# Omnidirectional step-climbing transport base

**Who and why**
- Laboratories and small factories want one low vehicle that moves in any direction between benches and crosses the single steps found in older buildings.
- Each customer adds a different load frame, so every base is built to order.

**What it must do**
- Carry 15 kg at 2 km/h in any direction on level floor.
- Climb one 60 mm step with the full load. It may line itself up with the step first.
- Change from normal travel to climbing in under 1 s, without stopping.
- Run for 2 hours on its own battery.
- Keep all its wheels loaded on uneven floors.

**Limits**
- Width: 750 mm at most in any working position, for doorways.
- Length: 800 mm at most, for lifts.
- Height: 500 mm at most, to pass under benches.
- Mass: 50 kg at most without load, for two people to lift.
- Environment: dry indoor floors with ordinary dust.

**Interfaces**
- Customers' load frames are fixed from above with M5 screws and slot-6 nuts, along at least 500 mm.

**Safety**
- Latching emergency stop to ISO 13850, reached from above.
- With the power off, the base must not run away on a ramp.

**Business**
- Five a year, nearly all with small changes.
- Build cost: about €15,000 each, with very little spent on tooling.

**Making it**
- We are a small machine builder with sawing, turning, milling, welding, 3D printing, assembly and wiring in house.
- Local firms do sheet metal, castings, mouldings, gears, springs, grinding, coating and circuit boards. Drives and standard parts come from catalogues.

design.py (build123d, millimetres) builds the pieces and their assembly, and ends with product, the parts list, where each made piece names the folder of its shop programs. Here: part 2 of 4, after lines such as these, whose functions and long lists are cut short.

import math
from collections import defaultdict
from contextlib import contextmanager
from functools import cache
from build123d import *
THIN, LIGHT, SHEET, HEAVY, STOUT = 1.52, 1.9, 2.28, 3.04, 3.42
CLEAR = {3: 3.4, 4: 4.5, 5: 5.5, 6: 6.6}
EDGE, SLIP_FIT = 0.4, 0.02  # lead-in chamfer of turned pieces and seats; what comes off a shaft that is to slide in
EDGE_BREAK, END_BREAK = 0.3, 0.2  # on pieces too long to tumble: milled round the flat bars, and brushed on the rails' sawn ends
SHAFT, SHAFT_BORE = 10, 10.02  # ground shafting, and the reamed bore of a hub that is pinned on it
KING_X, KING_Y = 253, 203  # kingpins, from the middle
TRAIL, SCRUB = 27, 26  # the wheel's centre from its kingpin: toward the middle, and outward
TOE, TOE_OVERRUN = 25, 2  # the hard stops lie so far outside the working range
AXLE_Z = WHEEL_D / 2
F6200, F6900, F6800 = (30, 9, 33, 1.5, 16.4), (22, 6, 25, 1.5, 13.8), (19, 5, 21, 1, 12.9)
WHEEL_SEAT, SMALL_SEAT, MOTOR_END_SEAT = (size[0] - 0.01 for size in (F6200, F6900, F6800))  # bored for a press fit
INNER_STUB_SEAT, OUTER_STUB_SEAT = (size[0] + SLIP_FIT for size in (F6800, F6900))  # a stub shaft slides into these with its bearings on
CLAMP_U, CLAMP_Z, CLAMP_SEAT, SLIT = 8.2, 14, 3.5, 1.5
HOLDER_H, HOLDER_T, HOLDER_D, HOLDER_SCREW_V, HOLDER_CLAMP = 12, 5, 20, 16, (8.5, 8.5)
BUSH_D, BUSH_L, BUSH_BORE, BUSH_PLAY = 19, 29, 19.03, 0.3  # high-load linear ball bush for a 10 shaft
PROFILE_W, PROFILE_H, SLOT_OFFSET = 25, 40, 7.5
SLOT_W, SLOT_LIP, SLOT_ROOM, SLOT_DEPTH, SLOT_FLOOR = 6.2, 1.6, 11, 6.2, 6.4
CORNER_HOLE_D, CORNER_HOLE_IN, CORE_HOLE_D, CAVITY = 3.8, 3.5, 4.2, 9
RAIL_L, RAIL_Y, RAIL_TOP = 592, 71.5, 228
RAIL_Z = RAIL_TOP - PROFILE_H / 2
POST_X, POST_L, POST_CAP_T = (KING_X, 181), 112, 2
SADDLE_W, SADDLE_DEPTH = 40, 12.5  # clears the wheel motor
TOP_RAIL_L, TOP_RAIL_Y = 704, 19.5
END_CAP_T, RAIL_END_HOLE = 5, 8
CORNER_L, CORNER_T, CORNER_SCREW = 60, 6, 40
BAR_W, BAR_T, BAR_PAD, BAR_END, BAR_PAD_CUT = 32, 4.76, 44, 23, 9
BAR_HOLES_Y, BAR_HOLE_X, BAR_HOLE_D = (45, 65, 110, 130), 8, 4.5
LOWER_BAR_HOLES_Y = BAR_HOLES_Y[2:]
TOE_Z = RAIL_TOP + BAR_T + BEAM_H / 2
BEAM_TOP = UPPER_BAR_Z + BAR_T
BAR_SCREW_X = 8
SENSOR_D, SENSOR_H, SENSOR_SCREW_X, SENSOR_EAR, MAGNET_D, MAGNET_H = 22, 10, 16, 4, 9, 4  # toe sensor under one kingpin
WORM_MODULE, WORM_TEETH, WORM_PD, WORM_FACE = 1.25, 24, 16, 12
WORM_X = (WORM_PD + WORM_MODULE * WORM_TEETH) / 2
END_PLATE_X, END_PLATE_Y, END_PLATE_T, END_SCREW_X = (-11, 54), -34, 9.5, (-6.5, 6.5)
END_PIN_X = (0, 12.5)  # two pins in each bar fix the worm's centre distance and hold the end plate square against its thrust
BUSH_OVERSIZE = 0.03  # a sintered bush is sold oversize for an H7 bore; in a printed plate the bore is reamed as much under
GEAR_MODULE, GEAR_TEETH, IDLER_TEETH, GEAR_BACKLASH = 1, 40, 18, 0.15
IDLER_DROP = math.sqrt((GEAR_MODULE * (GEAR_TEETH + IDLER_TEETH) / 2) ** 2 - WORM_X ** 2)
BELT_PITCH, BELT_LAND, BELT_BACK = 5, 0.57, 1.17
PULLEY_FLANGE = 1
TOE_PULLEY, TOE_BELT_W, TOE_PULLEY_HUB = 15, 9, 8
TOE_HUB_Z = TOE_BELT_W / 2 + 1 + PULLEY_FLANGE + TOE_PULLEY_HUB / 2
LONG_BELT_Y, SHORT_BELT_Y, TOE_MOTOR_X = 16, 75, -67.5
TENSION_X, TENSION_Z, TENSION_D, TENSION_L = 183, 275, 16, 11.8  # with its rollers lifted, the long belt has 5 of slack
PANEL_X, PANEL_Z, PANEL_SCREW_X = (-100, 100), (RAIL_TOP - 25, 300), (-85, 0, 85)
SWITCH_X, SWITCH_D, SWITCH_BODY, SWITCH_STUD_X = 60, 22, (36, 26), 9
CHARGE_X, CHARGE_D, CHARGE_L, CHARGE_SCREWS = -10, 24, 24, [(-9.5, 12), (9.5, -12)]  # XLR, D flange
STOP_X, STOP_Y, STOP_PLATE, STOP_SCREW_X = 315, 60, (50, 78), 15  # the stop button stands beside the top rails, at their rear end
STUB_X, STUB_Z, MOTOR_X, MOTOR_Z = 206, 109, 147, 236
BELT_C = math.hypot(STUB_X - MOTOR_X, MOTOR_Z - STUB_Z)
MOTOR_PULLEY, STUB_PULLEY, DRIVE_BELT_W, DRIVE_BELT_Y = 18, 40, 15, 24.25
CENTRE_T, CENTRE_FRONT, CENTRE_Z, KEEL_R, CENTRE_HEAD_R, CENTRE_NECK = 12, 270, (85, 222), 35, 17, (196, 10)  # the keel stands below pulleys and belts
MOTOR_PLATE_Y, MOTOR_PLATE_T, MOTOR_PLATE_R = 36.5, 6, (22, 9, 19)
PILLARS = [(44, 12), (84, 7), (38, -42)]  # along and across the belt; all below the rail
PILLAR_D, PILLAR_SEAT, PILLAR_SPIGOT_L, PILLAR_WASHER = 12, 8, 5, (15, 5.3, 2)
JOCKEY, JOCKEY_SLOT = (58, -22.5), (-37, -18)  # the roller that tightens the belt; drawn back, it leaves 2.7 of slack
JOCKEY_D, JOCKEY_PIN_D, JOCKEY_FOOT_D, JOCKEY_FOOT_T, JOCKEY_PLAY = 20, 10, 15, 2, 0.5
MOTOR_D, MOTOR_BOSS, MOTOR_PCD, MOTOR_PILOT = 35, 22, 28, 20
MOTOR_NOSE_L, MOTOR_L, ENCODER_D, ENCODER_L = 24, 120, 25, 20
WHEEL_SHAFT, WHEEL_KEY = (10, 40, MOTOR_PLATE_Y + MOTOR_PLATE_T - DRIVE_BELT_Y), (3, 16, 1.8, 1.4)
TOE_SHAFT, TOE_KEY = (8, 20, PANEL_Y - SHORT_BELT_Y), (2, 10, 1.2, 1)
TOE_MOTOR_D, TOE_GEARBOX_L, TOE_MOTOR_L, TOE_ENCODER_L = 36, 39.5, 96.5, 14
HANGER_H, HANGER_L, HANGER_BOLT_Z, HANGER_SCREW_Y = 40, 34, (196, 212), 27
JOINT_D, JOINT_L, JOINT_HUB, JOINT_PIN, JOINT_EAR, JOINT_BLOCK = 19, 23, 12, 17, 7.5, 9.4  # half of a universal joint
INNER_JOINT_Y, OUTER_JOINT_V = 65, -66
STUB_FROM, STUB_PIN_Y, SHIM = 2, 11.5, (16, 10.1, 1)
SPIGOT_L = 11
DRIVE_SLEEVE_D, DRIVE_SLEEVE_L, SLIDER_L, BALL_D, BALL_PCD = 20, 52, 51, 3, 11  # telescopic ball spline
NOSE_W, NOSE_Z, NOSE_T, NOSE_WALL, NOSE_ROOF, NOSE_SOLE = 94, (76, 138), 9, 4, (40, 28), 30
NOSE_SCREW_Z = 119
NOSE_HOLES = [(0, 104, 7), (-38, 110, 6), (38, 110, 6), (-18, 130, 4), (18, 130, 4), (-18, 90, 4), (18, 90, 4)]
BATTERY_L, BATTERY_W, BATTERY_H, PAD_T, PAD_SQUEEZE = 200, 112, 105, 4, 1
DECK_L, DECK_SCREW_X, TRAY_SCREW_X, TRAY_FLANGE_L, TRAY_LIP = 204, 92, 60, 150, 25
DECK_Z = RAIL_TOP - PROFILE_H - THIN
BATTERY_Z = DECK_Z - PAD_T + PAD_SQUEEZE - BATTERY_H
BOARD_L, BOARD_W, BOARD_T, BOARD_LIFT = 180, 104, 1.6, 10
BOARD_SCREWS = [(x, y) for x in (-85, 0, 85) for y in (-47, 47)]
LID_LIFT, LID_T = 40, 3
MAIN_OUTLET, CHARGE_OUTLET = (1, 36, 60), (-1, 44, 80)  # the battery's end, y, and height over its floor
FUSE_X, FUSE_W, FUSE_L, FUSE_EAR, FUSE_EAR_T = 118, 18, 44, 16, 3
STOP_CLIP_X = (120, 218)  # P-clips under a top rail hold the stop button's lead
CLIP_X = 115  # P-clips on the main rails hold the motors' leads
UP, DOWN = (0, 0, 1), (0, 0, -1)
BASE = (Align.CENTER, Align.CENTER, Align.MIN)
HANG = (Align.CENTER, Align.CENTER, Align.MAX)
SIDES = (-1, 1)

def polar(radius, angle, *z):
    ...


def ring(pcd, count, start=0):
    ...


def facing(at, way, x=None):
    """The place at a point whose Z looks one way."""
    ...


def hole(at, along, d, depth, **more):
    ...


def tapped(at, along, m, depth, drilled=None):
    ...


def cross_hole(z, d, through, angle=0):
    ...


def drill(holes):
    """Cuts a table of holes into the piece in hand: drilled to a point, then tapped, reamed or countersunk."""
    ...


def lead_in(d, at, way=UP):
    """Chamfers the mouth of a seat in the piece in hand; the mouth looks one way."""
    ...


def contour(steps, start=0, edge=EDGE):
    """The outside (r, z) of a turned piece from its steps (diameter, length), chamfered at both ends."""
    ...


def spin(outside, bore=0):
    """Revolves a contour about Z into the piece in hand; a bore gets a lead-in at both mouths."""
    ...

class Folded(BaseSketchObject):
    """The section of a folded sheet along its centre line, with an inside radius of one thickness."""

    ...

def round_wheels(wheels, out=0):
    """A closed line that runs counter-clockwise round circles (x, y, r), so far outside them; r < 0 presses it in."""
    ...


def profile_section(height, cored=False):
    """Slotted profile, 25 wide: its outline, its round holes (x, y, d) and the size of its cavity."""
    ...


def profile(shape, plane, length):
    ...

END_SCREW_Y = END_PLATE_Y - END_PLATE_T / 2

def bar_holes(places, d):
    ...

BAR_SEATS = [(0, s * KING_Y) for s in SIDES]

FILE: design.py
BAR_HOLES = bar_holes([*((x, s * (KING_Y + END_SCREW_Y)) for x in END_SCREW_X for s in SIDES), *((s * BAR_SCREW_X, 0) for s in SIDES)], CLEAR[4])
BAR_HOLES += bar_holes([(s * x, s * (KING_Y + END_SCREW_Y)) for x in END_PIN_X for s in SIDES], 3)
LOWER_BAR_HOLES = BAR_HOLES + bar_holes([(0, j * RAIL_Y) for j in SIDES] + [(i * BAR_SCREW_X, j * HANGER_SCREW_Y) for i in SIDES for j in SIDES], CLEAR[5])
LOWER_BAR_HOLES += [tapped((s * SENSOR_SCREW_X, KING_Y, BAR_T), DOWN, 3, BAR_T + 1.5) for s in SIDES]
UPPER_BAR_HOLES = BAR_HOLES + bar_holes([(i * BAR_SCREW_X, j * TOP_RAIL_Y) for i in SIDES for j in SIDES], CLEAR[5])
UPPER_BAR_HOLES += bar_holes([(0, j * TOP_RAIL_Y) for j in SIDES], 3)


def bar_blank(spare):
    with BuildPart() as blank:
        with BuildSketch():
            Rectangle(BAR_W, 2 * KING_Y)
            with BuildSketch(mode=Mode.PRIVATE) as pad:
                Rectangle(BAR_PAD, 2 * BAR_END)
                chamfer(pad.vertices(), BAR_PAD_CUT)
            with Locations(*BAR_SEATS):
                add(pad.sketch)
                Circle(SMALL_SEAT / 2, mode=Mode.SUBTRACT)
            with Locations(*((BAR_HOLE_X, s * y) for y in spare for s in SIDES)):
                Circle(BAR_HOLE_D / 2, mode=Mode.SUBTRACT)
        extrude(amount=BAR_T)
    return blank.part


def bar(holes, spare):
    with BuildPart() as part:
        add(bar_blank(spare))
        chamfer([edge for face in part.faces().filter_by(Plane.XY) for edge in face.outer_wire().edges()], EDGE_BREAK)
        drill(holes)
        for d, x, y in [(SMALL_SEAT, *at) for at in BAR_SEATS] + [(BAR_HOLE_D, BAR_HOLE_X, s * y) for y in spare for s in SIDES]:
            lead_in(d, (x, y, BAR_T))
            lead_in(d, (x, y, 0), DOWN)
    return part.part


@cache
def make_lower_bar():
    return bar(LOWER_BAR_HOLES, LOWER_BAR_HOLES_Y)


@cache
def make_upper_bar():
    return bar(UPPER_BAR_HOLES, BAR_HOLES_Y)


TOP_RAIL_SECTION, RAIL_SECTION = profile_section(PROFILE_W), profile_section(PROFILE_H, cored=True)
POST_SECTION = profile_section(PROFILE_W, cored=True)


TOP_RAIL_HOLES = [hole((s * KING_X, 0, SLOT_DEPTH - PROFILE_W / 2), UP, 3, 4) for s in SIDES]  # pins here space the upper bars


@cache
def make_top_rail():
    with BuildPart() as rail:
        profile(TOP_RAIL_SECTION, Plane.YZ.offset(-TOP_RAIL_L / 2), TOP_RAIL_L)
        chamfer(rail.faces().filter_by(Plane.YZ).edges(), END_BREAK)
        drill(TOP_RAIL_HOLES)
    return rail.part


RAIL_HOLES = [hole((s * x, 0, PROFILE_H / 2), DOWN, CLEAR[5], PROFILE_H) for s in SIDES for x in POST_X]
RAIL_HOLES += [tapped((-RAIL_L / 2, 0, s * SLOT_OFFSET), (1, 0, 0), 5, 12) for s in SIDES]
RAIL_HOLES += [hole((RAIL_END_HOLE - RAIL_L / 2, i * (PROFILE_W / 2 - SLOT_DEPTH), j * SLOT_OFFSET), (0, -i, 0), 3, 2) for i in SIDES for j in SIDES]


@cache
def make_main_rail():
    with BuildPart() as rail:
        profile(RAIL_SECTION, Plane.YZ.offset(-RAIL_L / 2), RAIL_L)
        chamfer(rail.faces().filter_by(Plane.YZ).edges(), END_BREAK)
        with Locations(*((s * MOTOR_X, 0, PROFILE_H / 2) for s in SIDES)):
            Box(SADDLE_W, PROFILE_W, SADDLE_DEPTH, align=HANG, mode=Mode.SUBTRACT)
        drill(RAIL_HOLES)
    return rail.part


POST_HOLES = [tapped((0, 0, 0), DOWN, 5, 16)]


@cache
def make_post():
    with BuildPart() as post:
        profile(POST_SECTION, Plane.XY.offset(-POST_L), POST_L)
        drill(POST_HOLES)
    return post.part


@cache
def make_rail_cap():
    with BuildPart() as cap:
        with BuildSketch():
            RectangleRounded(PROFILE_W, PROFILE_H, 1)
        extrude(amount=END_CAP_T)
        drill([hole((0, s * SLOT_OFFSET, END_CAP_T), DOWN, CLEAR[5], END_CAP_T, countersink=11.2) for s in SIDES])
    return cap.part


@cache
def make_corner_bracket():
    """Fills the corner between a post (the face x = 0) and the rail above it (z = 0)."""
    with BuildPart() as bracket:
        with BuildSketch(Plane.XZ):
            Polygon((0, 0), (0, -CORNER_L), (16, -CORNER_L), (CORNER_L, -16), (CORNER_L, 0), align=None)
            with Locations((9, -10)):
                Circle(1.5, mode=Mode.SUBTRACT)
        extrude(amount=PROFILE_W / 2, both=True)
        with Locations((CORNER_T, 0, -CORNER_T)):
            Box(CORNER_L, PROFILE_W - 8, CORNER_L, align=(Align.MIN, Align.CENTER, Align.MAX), mode=Mode.SUBTRACT)
        drill([hole((0, 0, -CORNER_SCREW), (1, 0, 0), CLEAR[5], CORNER_T), hole((CORNER_SCREW, 0, 0), DOWN, CLEAR[5], CORNER_T)])
    return bracket.part


# ---------------------------------------------------------------- wheel drive

def along_belt(s, across):
    """A point (x, z) of the rear drive, measured from the stub shaft toward the motor."""
    c, n = (MOTOR_X - STUB_X) / BELT_C, (MOTOR_Z - STUB_Z) / BELT_C
    return (STUB_X + s * c - across * n, STUB_Z + s * n + across * c)


HANGER_BOLTS = [(KING_X + s * BAR_SCREW_X, z) for s in SIDES for z in HANGER_BOLT_Z]
CENTRE_SEATS = [(STUB_X, STUB_Z, INNER_STUB_SEAT), (MOTOR_X, MOTOR_Z, MOTOR_END_SEAT)]  # the upper pair of bearings carries the ends of the motor shafts
CENTRE_HOLES = [hole((x, z, CENTRE_T / 2), DOWN, CLEAR[5], CENTRE_T + 1) for x, z in HANGER_BOLTS]
CENTRE_HOLES += [hole((*along_belt(s, a), CENTRE_T / 2), DOWN, PILLAR_SEAT - 0.2, CENTRE_T + 1, ream=PILLAR_SEAT) for s, a in PILLARS]
CENTRE_EDGE_HOLES = [tapped((CENTRE_FRONT, NOSE_SCREW_Z, 0), (-1, 0, 0), 4, 9)]


@cache
def make_centre_plate():
    (low, high), (neck, r) = CENTRE_Z, CENTRE_NECK
    with BuildPart() as plate:
        with BuildSketch():
            add(Face(round_wheels([(CENTRE_FRONT - 2, low + 2, 2), (CENTRE_FRONT - 2, high - 2, 2), (neck, high + r, -r),
                                   (MOTOR_X, MOTOR_Z, CENTRE_HEAD_R), (STUB_X, STUB_Z, KEEL_R)])))
            for x, z, d in CENTRE_SEATS:
                with Locations((x, z)):
                    Circle(d / 2, mode=Mode.SUBTRACT)
        extrude(amount=CENTRE_T / 2, both=True)
        drill(CENTRE_HOLES + CENTRE_EDGE_HOLES)
        for s in SIDES:
            for x, z, d in CENTRE_SEATS:
                lead_in(d, (x, z, s * CENTRE_T / 2), (0, 0, s))
    return plate.part


MOTOR_SCREWS, MOTOR_SEAT = ring(MOTOR_PCD, 4, 45), MOTOR_PILOT + SLIP_FIT
MOTOR_PLATE_HOLES = [hole((s, a, MOTOR_PLATE_T / 2), DOWN, PILLAR_SEAT - 0.2, MOTOR_PLATE_T + 1, ream=PILLAR_SEAT) for s, a in PILLARS]
MOTOR_PLATE_HOLES += [hole((BELT_C + x, y, MOTOR_PLATE_T / 2), DOWN, CLEAR[3], MOTOR_PLATE_T + 1) for x, y in MOTOR_SCREWS]


@cache
def make_motor_plate():
    """Both faces are alike, so that it serves the left and the right wheel."""
    with BuildPart() as plate:
        with BuildSketch():
            add(Face(round_wheels([(*at, r) for at, r in zip(((0, 0), PILLARS[2], (BELT_C, 0)), MOTOR_PLATE_R)])))
            Circle(OUTER_STUB_SEAT / 2, mode=Mode.SUBTRACT)
            with Locations((BELT_C, 0)):
                Circle(MOTOR_SEAT / 2, mode=Mode.SUBTRACT)
            with Locations((JOCKEY[0], sum(JOCKEY_SLOT) / 2)):
                SlotCenterToCenter(JOCKEY_SLOT[1] - JOCKEY_SLOT[0], CLEAR[5], rotation=90, mode=Mode.SUBTRACT)
        extrude(amount=MOTOR_PLATE_T / 2, both=True)
        drill(MOTOR_PLATE_HOLES)
        for s in SIDES:
            for d, x in ((OUTER_STUB_SEAT, 0), (MOTOR_SEAT, BELT_C)):
                lead_in(d, (x, 0, s * MOTOR_PLATE_T / 2), (0, 0, s))
    return plate.part


BELT_ROOM = MOTOR_PLATE_Y - CENTRE_T / 2
PILLAR_SPIGOT = (PILLAR_SEAT - SLIP_FIT, PILLAR_SPIGOT_L)  # in reamed holes: it brings the bearings of both plates into line
PILLAR = contour([PILLAR_SPIGOT, (PILLAR_D, BELT_ROOM), PILLAR_SPIGOT], -PILLAR_SPIGOT_L, 0.3)
PILLAR_BORE = 5.3


@cache
def make_pillar():
    with BuildPart() as pillar:
        spin(PILLAR, PILLAR_BORE)
    return pillar.part


JOCKEY_PIN = contour([(JOCKEY_FOOT_D, JOCKEY_FOOT_T), (JOCKEY_PIN_D - 0.08, BELT_ROOM - JOCKEY_FOOT_T - JOCKEY_PLAY)])
JOCKEY_THREAD = tapped((0, 0, 0), UP, 5, 11)


@cache
def make_jockey_pin():
    with BuildPart() as pin:
        spin(JOCKEY_PIN)
        drill([JOCKEY_THREAD])
    return pin.part


JOCKEY_ROLLER = contour([(JOCKEY_D, BELT_ROOM - JOCKEY_FOOT_T - 2 * JOCKEY_PLAY)], JOCKEY_FOOT_T + JOCKEY_PLAY)


@cache
def make_jockey_roller():
    with BuildPart() as roller:
        spin(JOCKEY_ROLLER, JOCKEY_PIN_D)
    return roller.part


@cache
def make_hanger():
    web, top = (CENTRE_T + HEAVY) / 2, RAIL_TOP - HEAVY / 2
    with BuildPart() as hanger:
        with BuildSketch(Plane.YZ):
            Folded([(web, RAIL_TOP - HANGER_H), (web, top), (CENTRE_T / 2 + HANGER_L, top)], HEAVY)
        extrude(amount=BAR_W / 2, both=True)
        with BuildSketch(Plane.XZ):
            with Locations(*((x - KING_X, z) for x, z in HANGER_BOLTS)):
                Circle(CLEAR[5] / 2)
        extrude(amount=-2 * web, mode=Mode.SUBTRACT)
        with BuildSketch(Plane.XY.offset(RAIL_TOP)):
            with Locations(*((s * BAR_SCREW_X, HANGER_SCREW_Y) for s in SIDES)):
                Circle(CLEAR[5] / 2)
        extrude(amount=-HEAVY, mode=Mode.SUBTRACT)
    return hanger.part


STUB_SHAFT = contour([(SHAFT, INNER_JOINT_Y - JOINT_L + SPIGOT_L - STUB_FROM)], STUB_FROM)
STUB_HOLES = [cross_hole(STUB_PIN_Y, 4, SHAFT), cross_hole(INNER_JOINT_Y - JOINT_PIN, 4, SHAFT)]


@cache
def make_stub_shaft():
    with BuildPart() as shaft:
        spin(STUB_SHAFT)
        drill(STUB_HOLES)
    return shaft.part


@cache
def make_nose_guard():
    """Covers the large pulleys."""
    (low, high), (run, rise) = NOSE_Z, NOSE_ROOF
    with BuildPart() as guard:
        with BuildSketch(Plane.XZ) as side:
            Polygon((NOSE_T, low), (NOSE_T, high), (NOSE_T + 2 - run, high + rise), (NOSE_T - run, high + rise), (NOSE_T - run, high + rise - NOSE_WALL), (0, high + 1),
                    (0, low + NOSE_WALL), (NOSE_T - NOSE_SOLE, low + NOSE_WALL), (NOSE_T - NOSE_SOLE, low), align=None)
            fillet(side.vertices().sort_by_distance((NOSE_T, low))[0], 4)
        extrude(amount=NOSE_W / 2, both=True)
        with Locations((0, 0, high - 5)):  # the roof straddles the centre plate, which keeps the guard from turning
            Box(run, CENTRE_T + 0.4, 2 * rise, align=(Align.MAX, Align.CENTER, Align.MIN), mode=Mode.SUBTRACT)
        drill([hole((NOSE_T, y, z), (-1, 0, 0), d, NOSE_T - 2, flat=True) for y, z, d in NOSE_HOLES])
        drill([hole((NOSE_T, 0, NOSE_SCREW_Z), (-1, 0, 0), CLEAR[4], NOSE_T, countersink=8.96)])
    return guard.part


# ---------------------------------------------------------------- battery, board and switches

@cache
def make_battery_tray():
    wall, floor, top = BATTERY_W / 2 + 1 + THIN / 2, BATTERY_Z - THIN / 2, DECK_Z - THIN / 2
    edge, end = RAIL_Y + PROFILE_W / 2, BATTERY_L / 2 + 2 + THIN / 2
    with BuildPart() as tray:
        with BuildSketch(Plane.YZ):
            Folded([(-edge, top), (-wall, top), (-wall, floor), (wall, floor), (wall, top), (edge, top)], THIN)
        extrude(amount=TRAY_FLANGE_L / 2, both=True)
        with BuildSketch(Plane.XZ):
            Folded([(-end, floor + TRAY_LIP), (-end, floor), (end, floor), (end, floor + TRAY_LIP)], THIN)
        extrude(amount=BATTERY_W / 2 - 12, both=True)
        with BuildSketch(Plane.XY.offset(DECK_Z)):
            with GridLocations(2 * TRAY_SCREW_X, 2 * RAIL_Y, 2, 2):
                Circle(CLEAR[5] / 2 + 0.25)
        extrude(amount=-THIN, mode=Mode.SUBTRACT)
    return tray.part


@cache
def make_battery_pad():
    with BuildPart() as pad:
        with BuildSketch():
            RectangleRounded(TRAY_FLANGE_L, 70, 5)
        extrude(amount=PAD_T)
    return pad.part


@cache
def make_deck():
    with BuildPart() as deck:
        with BuildSketch():
            RectangleRounded(DECK_L, 2 * RAIL_Y + PROFILE_W, 3)
            for x in (DECK_SCREW_X, TRAY_SCREW_X):
                with GridLocations(2 * x, 2 * RAIL_Y, 2, 2):
                    Circle(CLEAR[5] / 2, mode=Mode.SUBTRACT)
            with Locations(*BOARD_SCREWS):  # self-clinching standoffs
                Circle(2.1, mode=Mode.SUBTRACT)
        extrude(amount=THIN)
    return deck.part


@cache
def make_control_board():
    with BuildPart() as board:
        with BuildSketch():
            Rectangle(BOARD_L, BOARD_W)
            with Locations(*BOARD_SCREWS):
                Circle(1.6, mode=Mode.SUBTRACT)
        extrude(amount=BOARD_T)
    return board.part


@cache
def make_board_lid():
    with BuildPart() as lid:
        with BuildSketch():
            RectangleRounded(BOARD_L + 2, BOARD_W + 2, 4)
            with Locations(*BOARD_SCREWS):
                Circle(CLEAR[3] / 2, mode=Mode.SUBTRACT)
        extrude(amount=LID_T)
    return lid.part


STOP_SCREWS = [(STOP_X + s * STOP_SCREW_X, TOP_RAIL_Y) for s in SIDES]


@cache
def make_stop_plate():
    """The stop button's yellow ground; it lies on a top rail."""
    with BuildPart() as plate:
        with BuildSketch():
            with Locations((STOP_X, TOP_RAIL_Y - PROFILE_W / 2)):
                RectangleRounded(*STOP_PLATE, 5, align=(Align.CENTER, Align.MIN))
            with Locations(*STOP_SCREWS):
                Circle(CLEAR[5] / 2, mode=Mode.SUBTRACT)
            with Locations((STOP_X, STOP_Y)):
                Circle(8.1, mode=Mode.SUBTRACT)
        extrude(amount=HEAVY)
    return plate.part


PANEL_HOLES = [hole((TOE_MOTOR_X + x, TOE_Z + y, HEAVY), DOWN, CLEAR[3], HEAVY + 1) for x, y in MOTOR_SCREWS]
PANEL_HOLES += [tapped((CHARGE_X + x, TOE_Z - y, HEAVY), DOWN, 3, HEAVY + 1.5) for x, y in CHARGE_SCREWS]


@cache
def make_side_panel():
    """Carries the toe motor, the charging socket and the main switch; it slides in the rail's slot to take on and tighten the short belt."""
    with BuildPart() as panel:
        with BuildSketch():
            with Locations((sum(PANEL_X) / 2, sum(PANEL_Z) / 2)):
                RectangleRounded(PANEL_X[1] - PANEL_X[0], PANEL_Z[1] - PANEL_Z[0], 3)
            with Locations(*((x, RAIL_Z + SLOT_OFFSET) for x in PANEL_SCREW_X)):
                Circle(CLEAR[5] / 2, mode=Mode.SUBTRACT)
            with Locations((TOE_MOTOR_X, TOE_Z)):
                Circle(MOTOR_BOSS / 2 + 0.1, mode=Mode.SUBTRACT)
            with Locations((CHARGE_X, TOE_Z)):
                Circle(CHARGE_D / 2, mode=Mode.SUBTRACT)
            with Locations((SWITCH_X, TOE_Z)):
                Circle(SWITCH_D / 2 + 0.1, mode=Mode.SUBTRACT)
        extrude(amount=HEAVY)
        drill(PANEL_HOLES)
    return panel.part


# ---------------------------------------------------------------- bought parts

HEADS = {"ISO4762": "Cap screw", "ISO7380": "Button screw", "ISO10642": "Countersunk screw", "ISO4026": "Set screw"}
SOCKET = {3: 2.5, 4: 3, 5: 4}


@cache
def make_screw(standard, m, length):
    top = {"ISO4762": m, "ISO7380": 0.55 * m}.get(standard, 0)
    with BuildPart() as screw:
        with BuildSketch(Plane.XZ):
            with BuildLine():
                tip = [(0, top), (0, -length), (0.39 * m, -length), (m / 2, 0.12 * m - length)]
                if standard == "ISO4762":
                    r = 0.75 * m + 0.5
                    Polyline(*tip, (m / 2, 0), (r, 0), (r, 0.9 * m), (r - 0.1 * m, m), close=True)
                elif standard == "ISO7380":
                    Polyline((0.39 * m, top), *tip, (m / 2, 0), (0.95 * m, 0), (0.95 * m, 0.08 * m))
                    RadiusArc((0.39 * m, top), (0.95 * m, 0.08 * m), 1.1 * m)
                elif standard == "ISO10642":
                    Polyline(*tip, (m / 2, -0.62 * m), (1.12 * m, 0), close=True)
                else:
                    Polyline(*tip, (m / 2, 0), close=True)
            make_face()
        revolve(axis=Axis.Z)
        with BuildSketch(Plane.XY.offset(top)):
            RegularPolygon({"ISO4762": SOCKET[m], "ISO4026": m / 2}.get(standard, {3: 2, 4: 2.5, 5: 3}[m]) / 2, 6, major_radius=False)
        extrude(amount=-0.42 * m, mode=Mode.SUBTRACT)
    return screw.part


@cache
def make_hexagon_standoff():
    with BuildPart() as standoff:
        with BuildSketch():
            RegularPolygon(2.75, 6, major_radius=False)
        extrude(amount=LID_LIFT)
        Cylinder(1.5, 6, align=HANG)
        drill([hole((0, 0, LID_LIFT), DOWN, 3, 8)])
    return standoff.part


@cache
def make_key(size):
    with BuildPart() as key:
        with BuildSketch():
            SlotOverall(size[1], size[0])
        extrude(amount=size[0])
    return key.part


def key_seat(shaft, key):
    """The floor of a motor shaft's keyway, which looks along +Y."""
    return facing((0, shaft[0] / 2 - key[2], shaft[2]), (0, 1, 0), UP)


P_CLIP_D = 5  # diameter of the cable, pipe or hose that it holds
P_CLIP_W = 12  # width of the steel band
P_CLIP_T = 0.8  # thickness of the band
P_CLIP_LINER = 1.5  # thickness of the rubber under the band
P_CLIP_BEND = 1.5  # inner radius of the upper leg's bend
P_CLIP_HOLE = 5.3  # screw hole
P_CLIP_HX = 11.5  # from the bundle's axis to the screw
P_CLIP_END = 17.5  # from the bundle's axis to the legs' end
P_CLIP_RUN = 3.62  # straight rubber on the lower leg
P_CLIP_ARC = 272  # how far the rubber goes round the loop
P_CLIP_WIDE = 14.4  # width over the rubber


def make_p_clip_band():
    r, b = P_CLIP_D / 2 + P_CLIP_LINER + P_CLIP_T / 2, P_CLIP_BEND + P_CLIP_T / 2  # to the middle of the band: the loop, the upper leg's bend
    zl, zu = r + P_CLIP_T / 2, 1.5 * P_CLIP_T + 0.2
    fall = math.asin((zl - zu - b) / (r + b))
    xb = (r + b) * math.cos(fall)
    deg = math.degrees(fall)
    with BuildPart() as band:
        with BuildLine(Plane.XZ) as path:
            Line((P_CLIP_END, P_CLIP_T / 2), (0, P_CLIP_T / 2))
            CenterArc((0, zl), r, -90, -270 - deg)
            CenterArc((xb, zu + b), b, 180 - deg, 90 + deg)
            Line((xb, zu), (P_CLIP_END, zu))
        with BuildSketch(Plane(origin=(P_CLIP_END, 0, P_CLIP_T / 2), x_dir=(0, 1, 0), z_dir=(-1, 0, 0))):
            Rectangle(P_CLIP_W, P_CLIP_T)
        sweep(path=path.line)
        with Locations((P_CLIP_HX, 0)):
            Cylinder(P_CLIP_HOLE / 2, 10, mode=Mode.SUBTRACT)
        fillet(band.edges().filter_by(Axis.Z).group_by(Axis.X)[-1], 0.4 * P_CLIP_W)  # the legs' rounded ends
    return band.part


def make_p_clip_liner():
    r = P_CLIP_D / 2 + P_CLIP_LINER  # the band's inside
    zl = r + P_CLIP_T
    with BuildPart() as liner:
        with BuildSketch(Plane.YZ) as channel:  # a channel that grips the band's edges
            with Locations((0, (P_CLIP_T + P_CLIP_LINER - 0.8) / 2)):
                Rectangle(P_CLIP_WIDE, P_CLIP_T + P_CLIP_LINER + 0.8)
            with Locations((0, P_CLIP_T / 2)):
                Rectangle(P_CLIP_W + 0.1, P_CLIP_T + 0.1, mode=Mode.SUBTRACT)
            with Locations((0, -0.5)):
                Rectangle(P_CLIP_W - 4, 1.2, mode=Mode.SUBTRACT)
        extrude(amount=P_CLIP_RUN)
        revolve(channel.sketch, axis=Axis((0, 0, zl), (0, 1, 0)), revolution_arc=P_CLIP_ARC)
        split(bisect_by=Plane.XY)  # the screw presses the lips flat on the face below
    return liner.part


@cache
def make_nut(m, flats, height, collar=0, flange=0):
    with BuildPart() as nut:
        with BuildSketch():
            RegularPolygon(flats / 2, 6, major_radius=False)
        extrude(amount=height)
        if collar:
            Cylinder(0.47 * flats, height + collar, align=BASE)
        if flange:
            spin([(flange / 2, 0), (flange / 2, 1.1), (flats / 2 - 0.1, 2)])
        Hole(m / 2)
    return nut.part


@cache
def make_tube(outside, bore, length, align=BASE):
    with BuildPart() as tube:
        Cylinder(outside / 2, length, align=align)
        Hole(bore / 2)
    return tube.part


@cache
def make_spring_pin(d, length):
    with BuildPart() as pin:
        spin(contour([(d, length)], -length / 2, 0.3))
        Hole(0.3 * d)
    return pin.part


@cache
def make_hammer_nut():
    with BuildPart() as nut:
        with BuildSketch(Plane.YZ):
            Polygon((-5, 0), (-5, -2.1), (-4, -3.1), (4, -3.1), (5, -2.1), (5, 0), (2.9, 0), (2.9, 1.3), (-2.9, 1.3), (-2.9, 0), align=None)
        extrude(amount=2.9, both=True)
        Hole(2.5)
    return nut.part


@cache
def make_post_cap():
    with BuildPart() as cap:
        with BuildSketch():
            RectangleRounded(PROFILE_W, PROFILE_W, 1)
        extrude(amount=-POST_CAP_T)
        with BuildSketch():
            with GridLocations(PROFILE_W - 2 * CORNER_HOLE_IN, PROFILE_W - 2 * CORNER_HOLE_IN, 2, 2):
                Circle(CORNER_HOLE_D / 2 + 0.02)
        extrude(amount=6)
        chamfer(cap.edges().group_by(Axis.Z)[-1], EDGE)
    return cap.part


@cache
def make_outer_ring(size):
    """The flange's seat lies on z = 0 and the body runs down."""
    d, width, flange, t, shoulder = size
    low, land, gap = t - width, d / 2 - 0.05 * d, shoulder / 2 + 0.1
    with BuildPart() as outer:
        with BuildSketch(Plane.XZ):
            Polygon((gap, low + 0.5), (land, low + 0.5), (land, low), (d / 2 - 0.3, low), (d / 2, low + 0.3), (d / 2, 0), (flange / 2, 0),
                    (flange / 2, t), (land, t), (land, t - 0.5), (gap, t - 0.5), align=None)
        revolve(axis=Axis.Z)
    return outer.part


@cache
def make_inner_ring(size):
    with BuildPart() as inner:
        spin(contour([(size[4], size[1])], size[3] - size[1], 0.1), SHAFT)
    return inner.part


@cache
def make_flanged_bush(size):
    bore, d, length, flange, t = size
    with BuildPart() as bush:
        spin(contour([(d + BUSH_OVERSIZE, length - t), (flange, t)], t - length, 0.3), bore)
    return bush.part


@cache
def make_linear_bush():
    with BuildPart() as bush:
        spin(contour([(BUSH_D, BUSH_L)]), SHAFT + 0.04)
    return bush.part


def spline_section(d, ball):
    """A round with four ball tracks."""
    with BuildSketch() as section:
        Circle(d / 2)
        with PolarLocations(BALL_PCD / 2, 4, 45):
            Circle(ball / 2, mode=Mode.SUBTRACT)
    return section.sketch


SPIGOT = [((SHAFT - SLIP_FIT) / 2 - EDGE, -SPIGOT_L), ((SHAFT - SLIP_FIT) / 2, EDGE - SPIGOT_L), ((SHAFT - SLIP_FIT) / 2, 0)]
SPIGOT_HOLE = cross_hole(JOINT_PIN - JOINT_L, 4, SHAFT)


@cache
def make_drive_sleeve():
    with BuildPart() as sleeve:
        spin(SPIGOT + contour([(DRIVE_SLEEVE_D, DRIVE_SLEEVE_L)], edge=1))
        # The rows of caged balls are drawn as four ribs
        extrude(Pos(0, 0, DRIVE_SLEEVE_L) * spline_section(SHAFT + 0.1, BALL_D - 0.1), amount=-SLIDER_L + 0.5, mode=Mode.SUBTRACT)
        drill([SPIGOT_HOLE])
    return sleeve.part


@cache
def make_sliding_shaft():
    with BuildPart() as shaft:
        extrude(spline_section(SHAFT, BALL_D), amount=SLIDER_L)
        spin(SPIGOT)
        drill([SPIGOT_HOLE])
    return shaft.part


@cache
def make_toe_sensor():
    """Hangs under z = 0; the magnet turns in its pocket."""
    with BuildPart() as sensor:
        with BuildSketch():
            SlotCenterToCenter(2 * SENSOR_SCREW_X, 9)
        extrude(amount=-SENSOR_EAR)
        Cylinder(SENSOR_D / 2, SENSOR_H, align=HANG)
        drill([hole((0, 0, 0), DOWN, 15, MAGNET_H + 1, flat=True), *(hole((s * SENSOR_SCREW_X, 0, 0), DOWN, CLEAR[3], SENSOR_EAR) for s in SIDES)])
    return sensor.part


@cache
def make_toe_magnet():
    with BuildPart() as magnet:
        with BuildSketch():
            RegularPolygon(MAGNET_D / 2, 6)
        extrude(amount=MAGNET_H)
        Cylinder(1.5, 5, align=HANG)
    return magnet.part


@cache
def make_shaft_holder():
    """Flanged, slit holder for a 10 shaft; it hangs under z = 0."""
    u, drop = HOLDER_CLAMP
    with BuildPart() as holder:
        with BuildSketch():
            SlotCenterToCenter(2 * HOLDER_SCREW_V, 11, rotation=90)
        extrude(amount=-HOLDER_T)
        Cylinder(HOLDER_D / 2, HOLDER_H, align=HANG)
        with Locations((0, 0, -HOLDER_H)):
            Box(u + 4, 14, HOLDER_H - 3, align=(Align.MIN, Align.CENTER, Align.MIN))
        Hole(SHAFT_BORE / 2)
        Box(HOLDER_D, SLIT, HOLDER_H, align=(Align.MIN, Align.CENTER, Align.MAX), mode=Mode.SUBTRACT)
        drill([hole((0, s * HOLDER_SCREW_V, 0), DOWN, CLEAR[4], HOLDER_T) for s in SIDES])
        drill([hole((u, -10, -drop), (0, 1, 0), 6, 3, flat=True), hole((u, -7, -drop), (0, 1, 0), CLEAR[3], 7, flat=True), hole((u, 0, -drop), (0, 1, 0), 3, 10)])
    return holder.part


@cache
def make_joint_yoke():
    """Half of a universal joint: its pivot lies on X and its hub on +Z."""
    with BuildPart() as yoke:
        with BuildSketch(Plane.YZ):
            Circle(JOINT_EAR / 2)
            Rectangle(JOINT_EAR, JOINT_L - 1, align=(Align.CENTER, Align.MIN))
        extrude(amount=JOINT_D / 2, both=True)
        Cylinder(JOINT_D / 2 - 0.2, 2 * JOINT_L, mode=Mode.INTERSECT)
        Box(JOINT_BLOCK + 2.6, JOINT_D, 2 * JOINT_L, mode=Mode.SUBTRACT)
        spin(contour([(JOINT_D, 2), (JOINT_D - 1.2, 1), (JOINT_D, JOINT_HUB - 3)], JOINT_L - JOINT_HUB), SHAFT_BORE)
        drill([cross_hole(0, 4.56, JOINT_D), cross_hole(JOINT_PIN, 4, JOINT_D)])
    return yoke.part


@cache
def make_joint_cross():
    with BuildPart() as cross:
        Sphere(JOINT_BLOCK / 2 + 1.2)
        Box(JOINT_D, JOINT_D, JOINT_BLOCK - 1, mode=Mode.INTERSECT)
        Cylinder(2.25, JOINT_D - 1.4, rotation=(90, 0, 0))
        Cylinder(2.25, JOINT_D - 1.4, rotation=(0, 90, 0))
    return cross.part


def pulley_r(teeth):
    return teeth * BELT_PITCH / (2 * math.pi)


def pulley(teeth, belt, bore, hub, holes, key=None, flanged=True):
    """The belt's middle lies on z = 0; a hub (diameter, length from the teeth) stands on +Z."""
    r, face, flange = pulley_r(teeth) - BELT_LAND, belt + 2, PULLEY_FLANGE
    with BuildPart() as part:
        with BuildSketch():
            Circle(r)
            with PolarLocations(r - 0.6, teeth):
                Circle(1.55, mode=Mode.SUBTRACT)
        extrude(amount=face / 2, both=True)
        if flanged:
            with Locations(*((0, 0, s * (face + flange) / 2) for s in SIDES)):
                Cylinder(r + 1.9, flange)
        if hub:
            with Locations((0, 0, face / 2)):
                Cylinder(hub[0] / 2, hub[1], align=BASE)
        Hole(bore / 2 + 0.01)
        if key:
            Box(key[0] + 0.02, bore / 2 + key[3], 4 * face, align=(Align.CENTER, Align.MIN, Align.CENTER), mode=Mode.SUBTRACT)
        drill(holes)
    return part.part


@cache
def make_toe_pulley():
    return pulley(TOE_PULLEY, TOE_BELT_W, SHAFT, (18, PULLEY_FLANGE + TOE_PULLEY_HUB), [cross_hole(TOE_HUB_Z, 3, 18)])


def keyed_pulley(teeth, belt, shaft, key):
    """A set screw between its teeth keeps it in place."""
    return pulley(teeth, belt, shaft[0], None, [hole((pulley_r(teeth), 0, 0), (-1, 0, 0), 4, pulley_r(teeth) - 1)], key)


@cache
def make_toe_motor_pulley():
    return keyed_pulley(TOE_PULLEY, TOE_BELT_W, TOE_SHAFT, TOE_KEY)


@cache
def make_motor_pulley():
    return keyed_pulley(MOTOR_PULLEY, DRIVE_BELT_W, WHEEL_SHAFT, WHEEL_KEY)


@cache
def make_stub_pulley():
    return pulley(STUB_PULLEY, DRIVE_BELT_W, SHAFT, (24, 7.5), [cross_hole(DRIVE_BELT_Y - STUB_PIN_Y, 4, 24)], flanged=False)


def belt(wheels, width):
    with BuildPart() as part:  # teeth left off
        extrude(Face(round_wheels(wheels, BELT_BACK), [round_wheels(wheels, -BELT_LAND)]), amount=width / 2, both=True)
    return part.part


@cache
def make_drive_belt():
    return belt([(0, 0, pulley_r(STUB_PULLEY)), (*JOCKEY, -JOCKEY_D / 2 - BELT_BACK), (BELT_C, 0, pulley_r(MOTOR_PULLEY))], DRIVE_BELT_W)


@cache
def make_long_belt():
    x, r, back = KING_X - WORM_X, pulley_r(TOE_PULLEY), -TENSION_D / 2 - BELT_BACK
    return belt([(-x, TOE_Z, r), (x, TOE_Z, r), (TENSION_X, TENSION_Z, back), (-TENSION_X, TENSION_Z, back)], TOE_BELT_W)

@cache
def make_short_belt():
    return belt([(WORM_X - KING_X, TOE_Z, pulley_r(TOE_PULLEY)), (TOE_MOTOR_X, TOE_Z, pulley_r(TOE_PULLEY))], TOE_BELT_W)


def gearhead(d, length, pilot, shaft):
    with BuildPart() as head:
        spin(contour([(d, length), (pilot, 2.5)], -length))
        drill([hole((0, 0, 2.5), DOWN, shaft[0] + 0.1, 9.6, flat=True), *(hole((x, y, 0), DOWN, 3, 7, flat=True) for x, y in MOTOR_SCREWS)])
    return head.part


@cache
def make_wheel_gearhead():
    return gearhead(MOTOR_D, MOTOR_NOSE_L, MOTOR_PILOT, WHEEL_SHAFT)


@cache
def make_toe_gearhead():
    return gearhead(TOE_MOTOR_D, TOE_GEARBOX_L, MOTOR_BOSS, TOE_SHAFT)


@cache
def make_wheel_motor():
    with BuildPart() as motor:
        spin(contour([(ENCODER_D, ENCODER_L - 3), (ENCODER_D + 3, 3), (MOTOR_D, 74), (MOTOR_D - 1, 1), (MOTOR_D, MOTOR_L - MOTOR_NOSE_L - 75)], -MOTOR_L - ENCODER_L))
    return motor.part


@cache
def make_toe_motor():
    with BuildPart() as motor:
        spin(contour([(32, TOE_ENCODER_L), (TOE_MOTOR_D - 0.2, TOE_MOTOR_L - TOE_GEARBOX_L)], -TOE_MOTOR_L - TOE_ENCODER_L))
    return motor.part


@cache
def make_motor_shaft(size, key):
    with BuildPart() as shaft:
        spin(contour([(size[0] - SLIP_FIT, size[1] + 7)], -7))
        with BuildSketch(Plane(key_seat(size, key))):
            SlotOverall(key[1], key[0] - 0.02)  # P9
        extrude(amount=key[0], mode=Mode.SUBTRACT)
    return shaft.part


@cache
def make_shoulder_screw(length):
    with BuildPart() as screw:
        spin(contour([(5, 7.1), (3.86, 2.4), (5.98, length), (10, 4.5)], -9.5))
        with BuildSketch(Plane.XY.offset(length + 4.5)):
            RegularPolygon(1.5, 6, major_radius=False)
        extrude(amount=-2.4, mode=Mode.SUBTRACT)
    return screw.part


@cache
def make_battery():
    with BuildPart() as battery:
        Box(BATTERY_L, BATTERY_W, BATTERY_H, align=BASE)
        fillet(battery.edges(), 3)
        for (end, y, z), width in ((MAIN_OUTLET, 16), (CHARGE_OUTLET, 10)):  # keyed outlets
            with Locations((end * BATTERY_L / 2, y, z)):
                Box(8, width, 8)
    return battery.part


@cache
def make_main_fuse():
    """Its ear lies on z = 0, about its screw; the leads leave at both ends of Y."""
    with BuildPart() as holder:
        with Locations((FUSE_EAR, 0)):
            Box(FUSE_W, FUSE_L, FUSE_W, align=BASE)
        fillet(holder.edges().filter_by(Axis.Y), 2)
        with BuildSketch():
            SlotCenterPoint((FUSE_EAR / 2, 0), (0, 0), 13)
            Circle(CLEAR[5] / 2, mode=Mode.SUBTRACT)
        extrude(amount=FUSE_EAR_T)
    return holder.part


@cache
def make_charge_socket():
    with BuildPart() as socket:
        with BuildSketch():
            RectangleRounded(26, 31, 3.5)
            with Locations(*CHARGE_SCREWS):
                Circle(CLEAR[3] / 2, mode=Mode.SUBTRACT)
        extrude(amount=2)
        Cylinder(CHARGE_D / 2 - 0.2, CHARGE_L, align=HANG)
        with BuildSketch(Plane.XY.offset(2)):
            Circle(9.6)
            Circle(7.9, mode=Mode.SUBTRACT)
            with PolarLocations(4, 3, 0, 270):
                Circle(1.2)
        extrude(amount=-14, mode=Mode.SUBTRACT)
    return socket.part


@cache
def make_stop_body():
    with BuildPart() as body:
        spin(contour([(16, 9.5), (20, 5)], -9.5))
        drill([hole((0, 0, 5), DOWN, 13.4, 5, flat=True)])
    return body.part


@cache
def make_stop_head():
    with BuildPart() as head:
        with Locations((0, 0, 13)):
            Cylinder(15, 14, align=BASE)
        fillet(head.edges().group_by(Axis.Z)[-1], 7)
        with Locations((0, 0, 4.2)):
            Cylinder(6.6, 10, align=BASE)
    return head.part


@cache
def make_stop_contacts():
    with BuildPart() as contacts:
        with Locations((0, 0, -9.5)):
            Cylinder(7.5, 18.5, align=HANG)
            with GridLocations(6, 5, 2, 2):
                Box(2.8, 0.5, 24.5, align=HANG)
    return contacts.part


@cache
def make_main_switch():
    """Its body lies behind the panel's back, z = 0."""
    with BuildPart() as switch:
        spin(contour([SWITCH_BODY, (SWITCH_D, 14)], -SWITCH_BODY[1]))
        with GridLocations(2 * SWITCH_STUD_X, 0, 2, 1):
            Cylinder(3, SWITCH_BODY[1] + 12, align=HANG)
        drill([hole((0, 0, 14), DOWN, 10, 12, flat=True)])
    return switch.part


@cache
def make_switch_key():
    with BuildPart() as key:
        with Locations((0, 0, 2)):
            Cylinder(5, 18, align=BASE)
        with BuildSketch(Plane.XZ):
            with Locations((0, 25)):
                RectangleRounded(20, 16, 4)
        extrude(amount=2.5, both=True)
    return key.part


# ---------------------------------------------------------------- building it, in the order of assembly

places, bodies, joins, order = defaultdict(list), defaultdict(list, frame=[]), [], [[]]
joints, stops, loops, couples, springs, drives, tyres, cables, catalogue = [], [], [], [], [], [], [], [], {}
STAND, PATCH = Rot(0, 0, 90), "nylon patch"
ENDS = {-1: "front", 1: "rear"}
HANDS = {-1: "left", 1: "right"}
CORNERS = [(sx, sy) for sx in SIDES for sy in SIDES]
AT_REST = {f"{ENDS[sx]} {HANDS[sy]} suspension": 0 for sx, sy in CORNERS}


def xyz(v):
    return [round(c, 5) + 0 for c in (STAND * Pos(Vector(v))).position]


def axis_of(at):
    return Plane(at).z_dir


def enter(name, at, body="frame"):
    places[name].append(STAND * at)
    bodies[body].append(f"{name}-{len(places[name])}")
    return bodies[body][-1]


def step(copies, way, travel, **more):
    order[-1].append({"put": list(copies), "from": xyz(way), "travel": travel, **more})


def put(name, place, body="frame", way=None, travel=30, **more):
    """Adds one copy, which comes in along its own Z unless a way is given."""
    copy = enter(name, place, body)
    step([copy], way or axis_of(place), travel, **more)
    return copy


def put_all(name, ats, body="frame", way=None, travel=30):
    copies = [enter(name, at, body) for at in ats]
    step(copies, way or axis_of(ats[0]), travel)
    return copies


@contextmanager
def group(name, way, travel, **more):
    order.append([])
    yield
    steps = order.pop()
    order[-1].append({"group": name, "steps": steps})
    step(["@" + name], way, travel, **more)


def screws(standard, m, length, ats, body="frame", travel=0, lock="thread lock"):
    """Each screw is locked: by thread lock, by a nylon patch where that would crack a printed piece, or by its lock nut."""
    name = f"{HEADS[standard]} M{m}x{length}" + (f" with {lock}" if lock else "")
    catalogue[name] = {"bought": f"{standard} M{m}x{length}", "finish": "stainless steel"}
    return put_all(name, ats, body, travel=travel or length + 1)


def join(how, one, *others):
    joins.extend([one, other, how] for other in others)


def spring_pin(d, length, at, held, body, way):
    # It is sold oversize and drawn as squeezed in its hole
    name = f"Spring pin {d}x{length}"
    catalogue[name] = {"bought": f"slotted spring pin ISO 8752 {d} x {length}, heavy duty", "material": "spring steel", "finish": "oiled spring steel"}
    join("press", put(name, at, body, way, length + 1), *held)


def pin(d, length, at, z, held, body, way=None):
    """A spring pin across a hub and its shaft."""
    across = at * Pos(0, 0, z) * Rot(0, 90, 0)
    spring_pin(d, length, across, held, body, way or axis_of(across) * (1 if axis_of(across).Z >= 0 else -1))


def dowel(length, face, *held):
    """A spring pin that locates two pieces of the frame; it is driven flush with a face."""
    spring_pin(3, length, face * Pos(0, 0, -length / 2), held, "frame", axis_of(face))


def key(size, motor, shaft_size, shaft, body):
    name = f"Key {size[0]}x{size[1]}"
    catalogue[name] = {"bought": f"parallel key DIN6885 A {size[0]} x {size[0]} x {size[1]}, steel C45", "material": "steel C45", "finish": "bright steel"}
    join("press", put(name, motor * key_seat(shaft_size, size), body, travel=5), shaft)


def motor_pulley(name, motor, shaft_size, key_size, shaft, body):
    key(key_size, motor, shaft_size, shaft, body)
    seat = motor * Pos(0, 0, shaft_size[2])
    copy = put(name, seat, body, travel=shaft_size[1])
    screws("ISO4026", 4, 5, [seat * Pos(shaft_size[0] / 2 + 5, 0, 0) * Rot(0, 90, 0)], body, 10)
    return copy


def hang_belt(name, at):
    loop = enter(name, at)
    order[-1].append({"put": [loop], "in_place": "wound"})  # an endless belt, laid slack round its pulleys
    return loop


def slot_screws(length, seats, **more):
    """M5 screws into hammer nuts, each on a washer."""
    put_all("Washer M5", seats, travel=3)
    screws("ISO4762", 5, length, lifted(seats, 1), **more)


def bearing(name, at, housing, outer_body, inner_body):
    # Shafts that are pressed in are ground k5, and drawn at their nominal size
    rings = enter(name + " outer ring", at, outer_body), enter(name + " inner ring", at, inner_body)
    step(rings, axis_of(at), 12)
    join("press", rings[0], housing)
    return rings


def shaft_bearing(name, at, shaft, body):
    """A bearing of the frame that is pressed on to a loose shaft by its inner ring, flange first."""
    rings = enter(name + " outer ring", at), enter(name + " inner ring", at, body)
    step(rings, -axis_of(at), 20)
    join("press", rings[1], shaft)
    return rings


def hinge(name, on, at, axis, **more):
    joints.append({"name": name, "type": "hinge", "on": on, "moves": more.pop("moves", name), "at": xyz(at), "axis": xyz(axis), **more})


def slot_nuts(faces):
    """Hammer nuts under places on a profile's face; they slide in from its end."""
    for at in faces:
        along = Plane(at).x_dir
        put("Hammer nut", at * Pos(0, 0, -SLOT_LIP), way=along, travel=TOP_RAIL_L)


def corner_name(sx, sy):
    return f"{ENDS[sx]} {HANDS[sy]}"


def toe_side(sx, sy):
    """The way along x from a kingpin to its worm; it is also the way that the wheel turns to take toe."""
    return -sx * sy


def carrier_frame(sx, sy):
    return Pos(sx * KING_X, sy * KING_Y) * Rot(0, 0, toe_side(sx, sy) * TOE + 90 * (1 - sy)) * Pos(-sx * sy * TRAIL, SCRUB)


def worm_frame(sx, sy):
    w = toe_side(sx, sy)
    return facing((sx * KING_X, sy * KING_Y, TOE_Z), (0, 0, w * sy), (w, 0, 0))


def toe_shaft_frame(sx, sy):
    """Turned so that its gear meshes with the idler and its worm with the worm wheel."""
    w = toe_side(sx, sy)
    line, pitch = math.degrees(math.atan2(IDLER_DROP, w * WORM_X)), 360 / GEAR_TEETH
    gear = line + 180 - pitch * (0.5 - (line - 90) * IDLER_TEETH / 360)
    worm = 90 * (1 + w) + WORM_TEETH * TOE
    x, z = polar(1, gear + pitch * round((worm - gear) / pitch))
    return facing((sx * KING_X + w * WORM_X, 0, TOE_Z), (0, sy, 0), (x, 0, z))


def shaft_line(sx, sy):
    """A drive shaft's two joint centres, its direction, and the pivots of the wheel's yoke, the shaft's yokes and the stub's yoke."""
    inner, outer = Vector(sx * STUB_X, sy * INNER_JOINT_Y, STUB_Z), (carrier_frame(sx, sy) * Pos(0, OUTER_JOINT_V, AXLE_Z)).position
    way, wheel = (outer - inner).normalized(), Plane(carrier_frame(sx, sy)).x_dir
    middle = way.cross(wheel).normalized()
    return inner, outer, way, wheel, middle, Vector(0, sy, 0).cross(middle).normalized()


def bar_frame(sx, z):
    """The rear bars are the front ones turned over, which brings their outer pin holes to the worms' side."""
    return Pos(sx * KING_X, 0, z + BAR_T / 2) * Rot(0, 90 * (1 + sx), 0) * Pos(0, 0, -BAR_T / 2)


def under_top_rail(x, sy):
    return facing((x, sy * TOP_RAIL_Y, BEAM_TOP), DOWN, (math.copysign(1, x), 0, 0))


CORNER_SEATS = {(sx, sy): [facing((sx * (POST_X[1] - PROFILE_W / 2), sy * RAIL_Y, RAIL_TOP - PROFILE_H - CORNER_SCREW), (-sx, 0, 0), DOWN),
                           facing((sx * (POST_X[1] - PROFILE_W / 2 - CORNER_SCREW), sy * RAIL_Y, RAIL_TOP - PROFILE_H), DOWN, (sx, 0, 0))] for sx, sy in CORNERS}
DECK_SEATS, TRAY_SEATS = ([facing((sx * x, sy * RAIL_Y, RAIL_TOP - PROFILE_H), DOWN, (sx, 0, 0)) for sx, sy in CORNERS] for x in (DECK_SCREW_X, TRAY_SCREW_X))
PANEL_SEATS = [facing((x, RAIL_Y + PROFILE_W / 2, RAIL_Z + SLOT_OFFSET), (0, 1, 0), (1, 0, 0)) for x in PANEL_SCREW_X]
CLIP_SEATS = {(sx, sy): facing((sx * (CLIP_X - P_CLIP_HX), sy * RAIL_Y, RAIL_TOP), UP, (sx, 0, 0)) for sx, sy in CORNERS}
STOP_CLIP_SEATS = [under_top_rail(x, 1) for x in STOP_CLIP_X]
STOP_SEATS = [Pos(x, y, BEAM_TOP + PROFILE_W) for x, y in STOP_SCREWS]
FUSE_SEAT = facing((FUSE_X - FUSE_EAR, RAIL_Y - PROFILE_W / 2, RAIL_Z - SLOT_OFFSET), (0, -1, 0), (1, 0, 0))
SIDE_VIEW = facing((0, 0, 0), (0, -1, 0), (1, 0, 0))  # X along the robot, Y up
mesh = {}


def lifted(ats, height):
    return [at * Pos(0, 0, height) for at in ats]


def build_frame():
    put("Main rail", Pos(0, RAIL_Y, RAIL_Z))
    slot_nuts([FUSE_SEAT])
    put("Main fuse", FUSE_SEAT)
    screws("ISO4762", 5, 8, lifted([FUSE_SEAT], FUSE_EAR_T), lock=PATCH)
    put("Main rail", Pos(0, -RAIL_Y, RAIL_Z))
    slot_nuts([*CLIP_SEATS.values()] + PANEL_SEATS + TRAY_SEATS + DECK_SEATS + [seats[1] for seats in CORNER_SEATS.values()])
    heads = [Pos(sx * x, sy * RAIL_Y, RAIL_TOP - PROFILE_H) for sx, sy in CORNERS for x in POST_X]
    posts = put_all("Post", heads, way=DOWN)
    inner = [Pos(sx * POST_X[1], sy * RAIL_Y, RAIL_TOP) for sx, sy in CORNERS]
    put_all("Washer M5", inner)
    screws("ISO4762", 5, 55, lifted(inner, 1))
    slot_nuts([seats[0] for seats in CORNER_SEATS.values()])
    for (sx, sy), seats in CORNER_SEATS.items():
        put("Corner bracket", Pos(sx * (POST_X[1] - PROFILE_W / 2), sy * RAIL_Y, RAIL_TOP - PROFILE_H) * Rot(0, 0, 90 * (1 + sx)), way=(-sx, 0, -1))
        for seat in lifted(seats, CORNER_T):
            slot_screws(12, [seat], lock=PATCH)
    for post, cap in zip(posts, put_all("Post cap", lifted(heads, -POST_L), way=DOWN)):
        join("press", cap, post)
    cap = facing((-RAIL_L / 2, RAIL_Y, RAIL_Z), (-1, 0, 0), (0, 1, 0))
    put("Rail cap", cap)
    screws("ISO10642", 5, 16, [cap * Pos(0, s * SLOT_OFFSET, END_CAP_T) for s in SIDES], lock=PATCH)


def build_wheel_drive(sx):
    """The centre plate with the motors, belts and stub shafts of both wheels of one end."""
    toward = Vector(sx * (MOTOR_X - STUB_X), 0, MOTOR_Z - STUB_Z).normalized()
    middle = facing((sx * STUB_X, 0, STUB_Z), (0, -sx, 0), toward)

    def on_drive(s, across, y, looks):
        x, z = along_belt(s, across)
        return facing((sx * x, y, z), (0, looks, 0), toward)

    with group(f"{ENDS[sx]} drive", UP, 200):
        centre = put("Centre plate", facing((0, 0, 0), (0, -sx, 0), (sx, 0, 0)))
        outboard = {sy: bearing("Stub bearing", on_drive(BELT_C, 0, sy * CENTRE_T / 2, sy), centre, "frame", corner_name(sx, sy) + " motor") for sy in SIDES}
        for sy in SIDES:
            put("Hanger", Pos(sx * KING_X, 0, 0) * Rot(0, 0, 90 * (1 - sy)), way=(0, sy, 0))
        for sy in SIDES:
            seats = [facing((sx * x, -sy * (CENTRE_T / 2 + HEAVY), z), (0, -sy, 0)) for x, z in HANGER_BOLTS]
            screws("ISO4762", 5, 25, seats, lock=None) if sy < 0 else put_all("Lock nut M5", seats, travel=10)
        for sy in SIDES:
            name, out = corner_name(sx, sy), (0, sy, 0)
            stub_body, rotor, roller = name + " stub", name + " motor", name + " jockey"
            shaft = facing((sx * STUB_X, 0, STUB_Z), out, shaft_line(sx, sy)[5])
            motor = on_drive(BELT_C, 0, sy * (MOTOR_PLATE_Y + MOTOR_PLATE_T), -sy)
            jockey = on_drive(*JOCKEY, sy * MOTOR_PLATE_Y, -sy)
            with group(name + " stub shaft", out, 20):  # for each bearing the shaft stands on the press's anvil with its other end
                stub = put("Stub shaft", shaft, stub_body)
                large = put("Stub pulley", shaft * Pos(0, 0, DRIVE_BELT_Y) * Rot(180, 0, 0), stub_body, (0, -sy, 0), 40)
                pin(4, 24, shaft, STUB_PIN_Y, [stub, large], stub_body)
                put("Shim", shaft * Pos(0, 0, MOTOR_PLATE_Y - F6900[3] - SHIM[2]), stub_body)
                outer = shaft_bearing("Small flanged bearing", on_drive(0, 0, sy * MOTOR_PLATE_Y, -sy), stub, stub_body)
                put("Shim", shaft * Pos(0, 0, CENTRE_T / 2 + F6800[3]), stub_body, (0, -sy, 0), 10)
                inner = shaft_bearing("Stub bearing", shaft * Pos(0, 0, CENTRE_T / 2), stub, stub_body)
            put_all("Pillar", [on_drive(s, a, sy * CENTRE_T / 2, sy) for s, a in PILLARS])
            with group(name + " motor plate", out, 50):
                holder = put("Motor plate", middle * Pos(0, 0, -sx * sy * (MOTOR_PLATE_Y + MOTOR_PLATE_T / 2)))
                unit = [enter("Wheel gearhead", motor), enter("Wheel motor", motor), enter("Wheel motor shaft", motor, rotor)]
                step(unit, out, 45)
                screws("ISO7380", 3, 12, [motor * Pos(x, y, MOTOR_PLATE_T) for x, y in MOTOR_SCREWS])
                small = motor_pulley("Motor pulley", motor, WHEEL_SHAFT, WHEEL_KEY, unit[2], rotor)
                put("Jockey pin", jockey)
                behind = jockey * Pos(0, 0, -MOTOR_PLATE_T) * Rot(180, 0, 0)
                put("Washer M5", behind, travel=3)
                screws("ISO4762", 5, 16, lifted([behind], 1))  # reached between the posts: the roller is pushed along its slot to tighten the belt
                put("Jockey roller", jockey, roller, travel=35)
                loop = hang_belt("Drive belt", middle * Pos(0, 0, -sx * sy * DRIVE_BELT_Y))  # it slides on to the large pulley as the plate goes on
            for rings, plate in ((inner, centre), (outer, holder)):
                join("glue", rings[0], plate)  # the flanges locate the shaft; retaining compound of medium strength keeps the rings from creeping
            join("glue", unit[2], outboard[sy][1])  # retaining compound
            hinge(stub_body, "frame", shaft.position, (0, 1, 0))
            hinge(rotor, "frame", motor.position, (0, 1, 0))
            hinge(roller, "frame", (jockey * Pos(0, 0, BELT_ROOM / 2)).position, (0, 1, 0))
            couples.append({"follows": rotor, "drive": stub_body, "between": [small, large], "belt": loop})
            drives.append({"joint": name + " wheel", "by": [unit[0], unit[2]], "rated": 4.7, "peak": 14.6, "speed": 600})
            mesh[name, "stub"] = stub
        for sy in SIDES:
            seats = [on_drive(s, a, sy * (MOTOR_PLATE_Y + MOTOR_PLATE_T), sy) for s, a in PILLARS]
            put_all("Thick washer", seats, travel=16)
            seats = lifted(seats, PILLAR_WASHER[2])
            screws("ISO4762", 5, 100, seats, lock=None) if sy < 0 else put_all("Lock nut M5", seats, travel=15)
        guard = Pos(sx * CENTRE_FRONT, 0, 0) * Rot(0, 0, 90 * (1 - sx))
        put("Nose guard", guard, way=(sx, 0, 0), travel=50)
        screws("ISO10642", 4, 16, [guard * facing((NOSE_T, 0, NOSE_SCREW_Z), (1, 0, 0))], lock=PATCH)
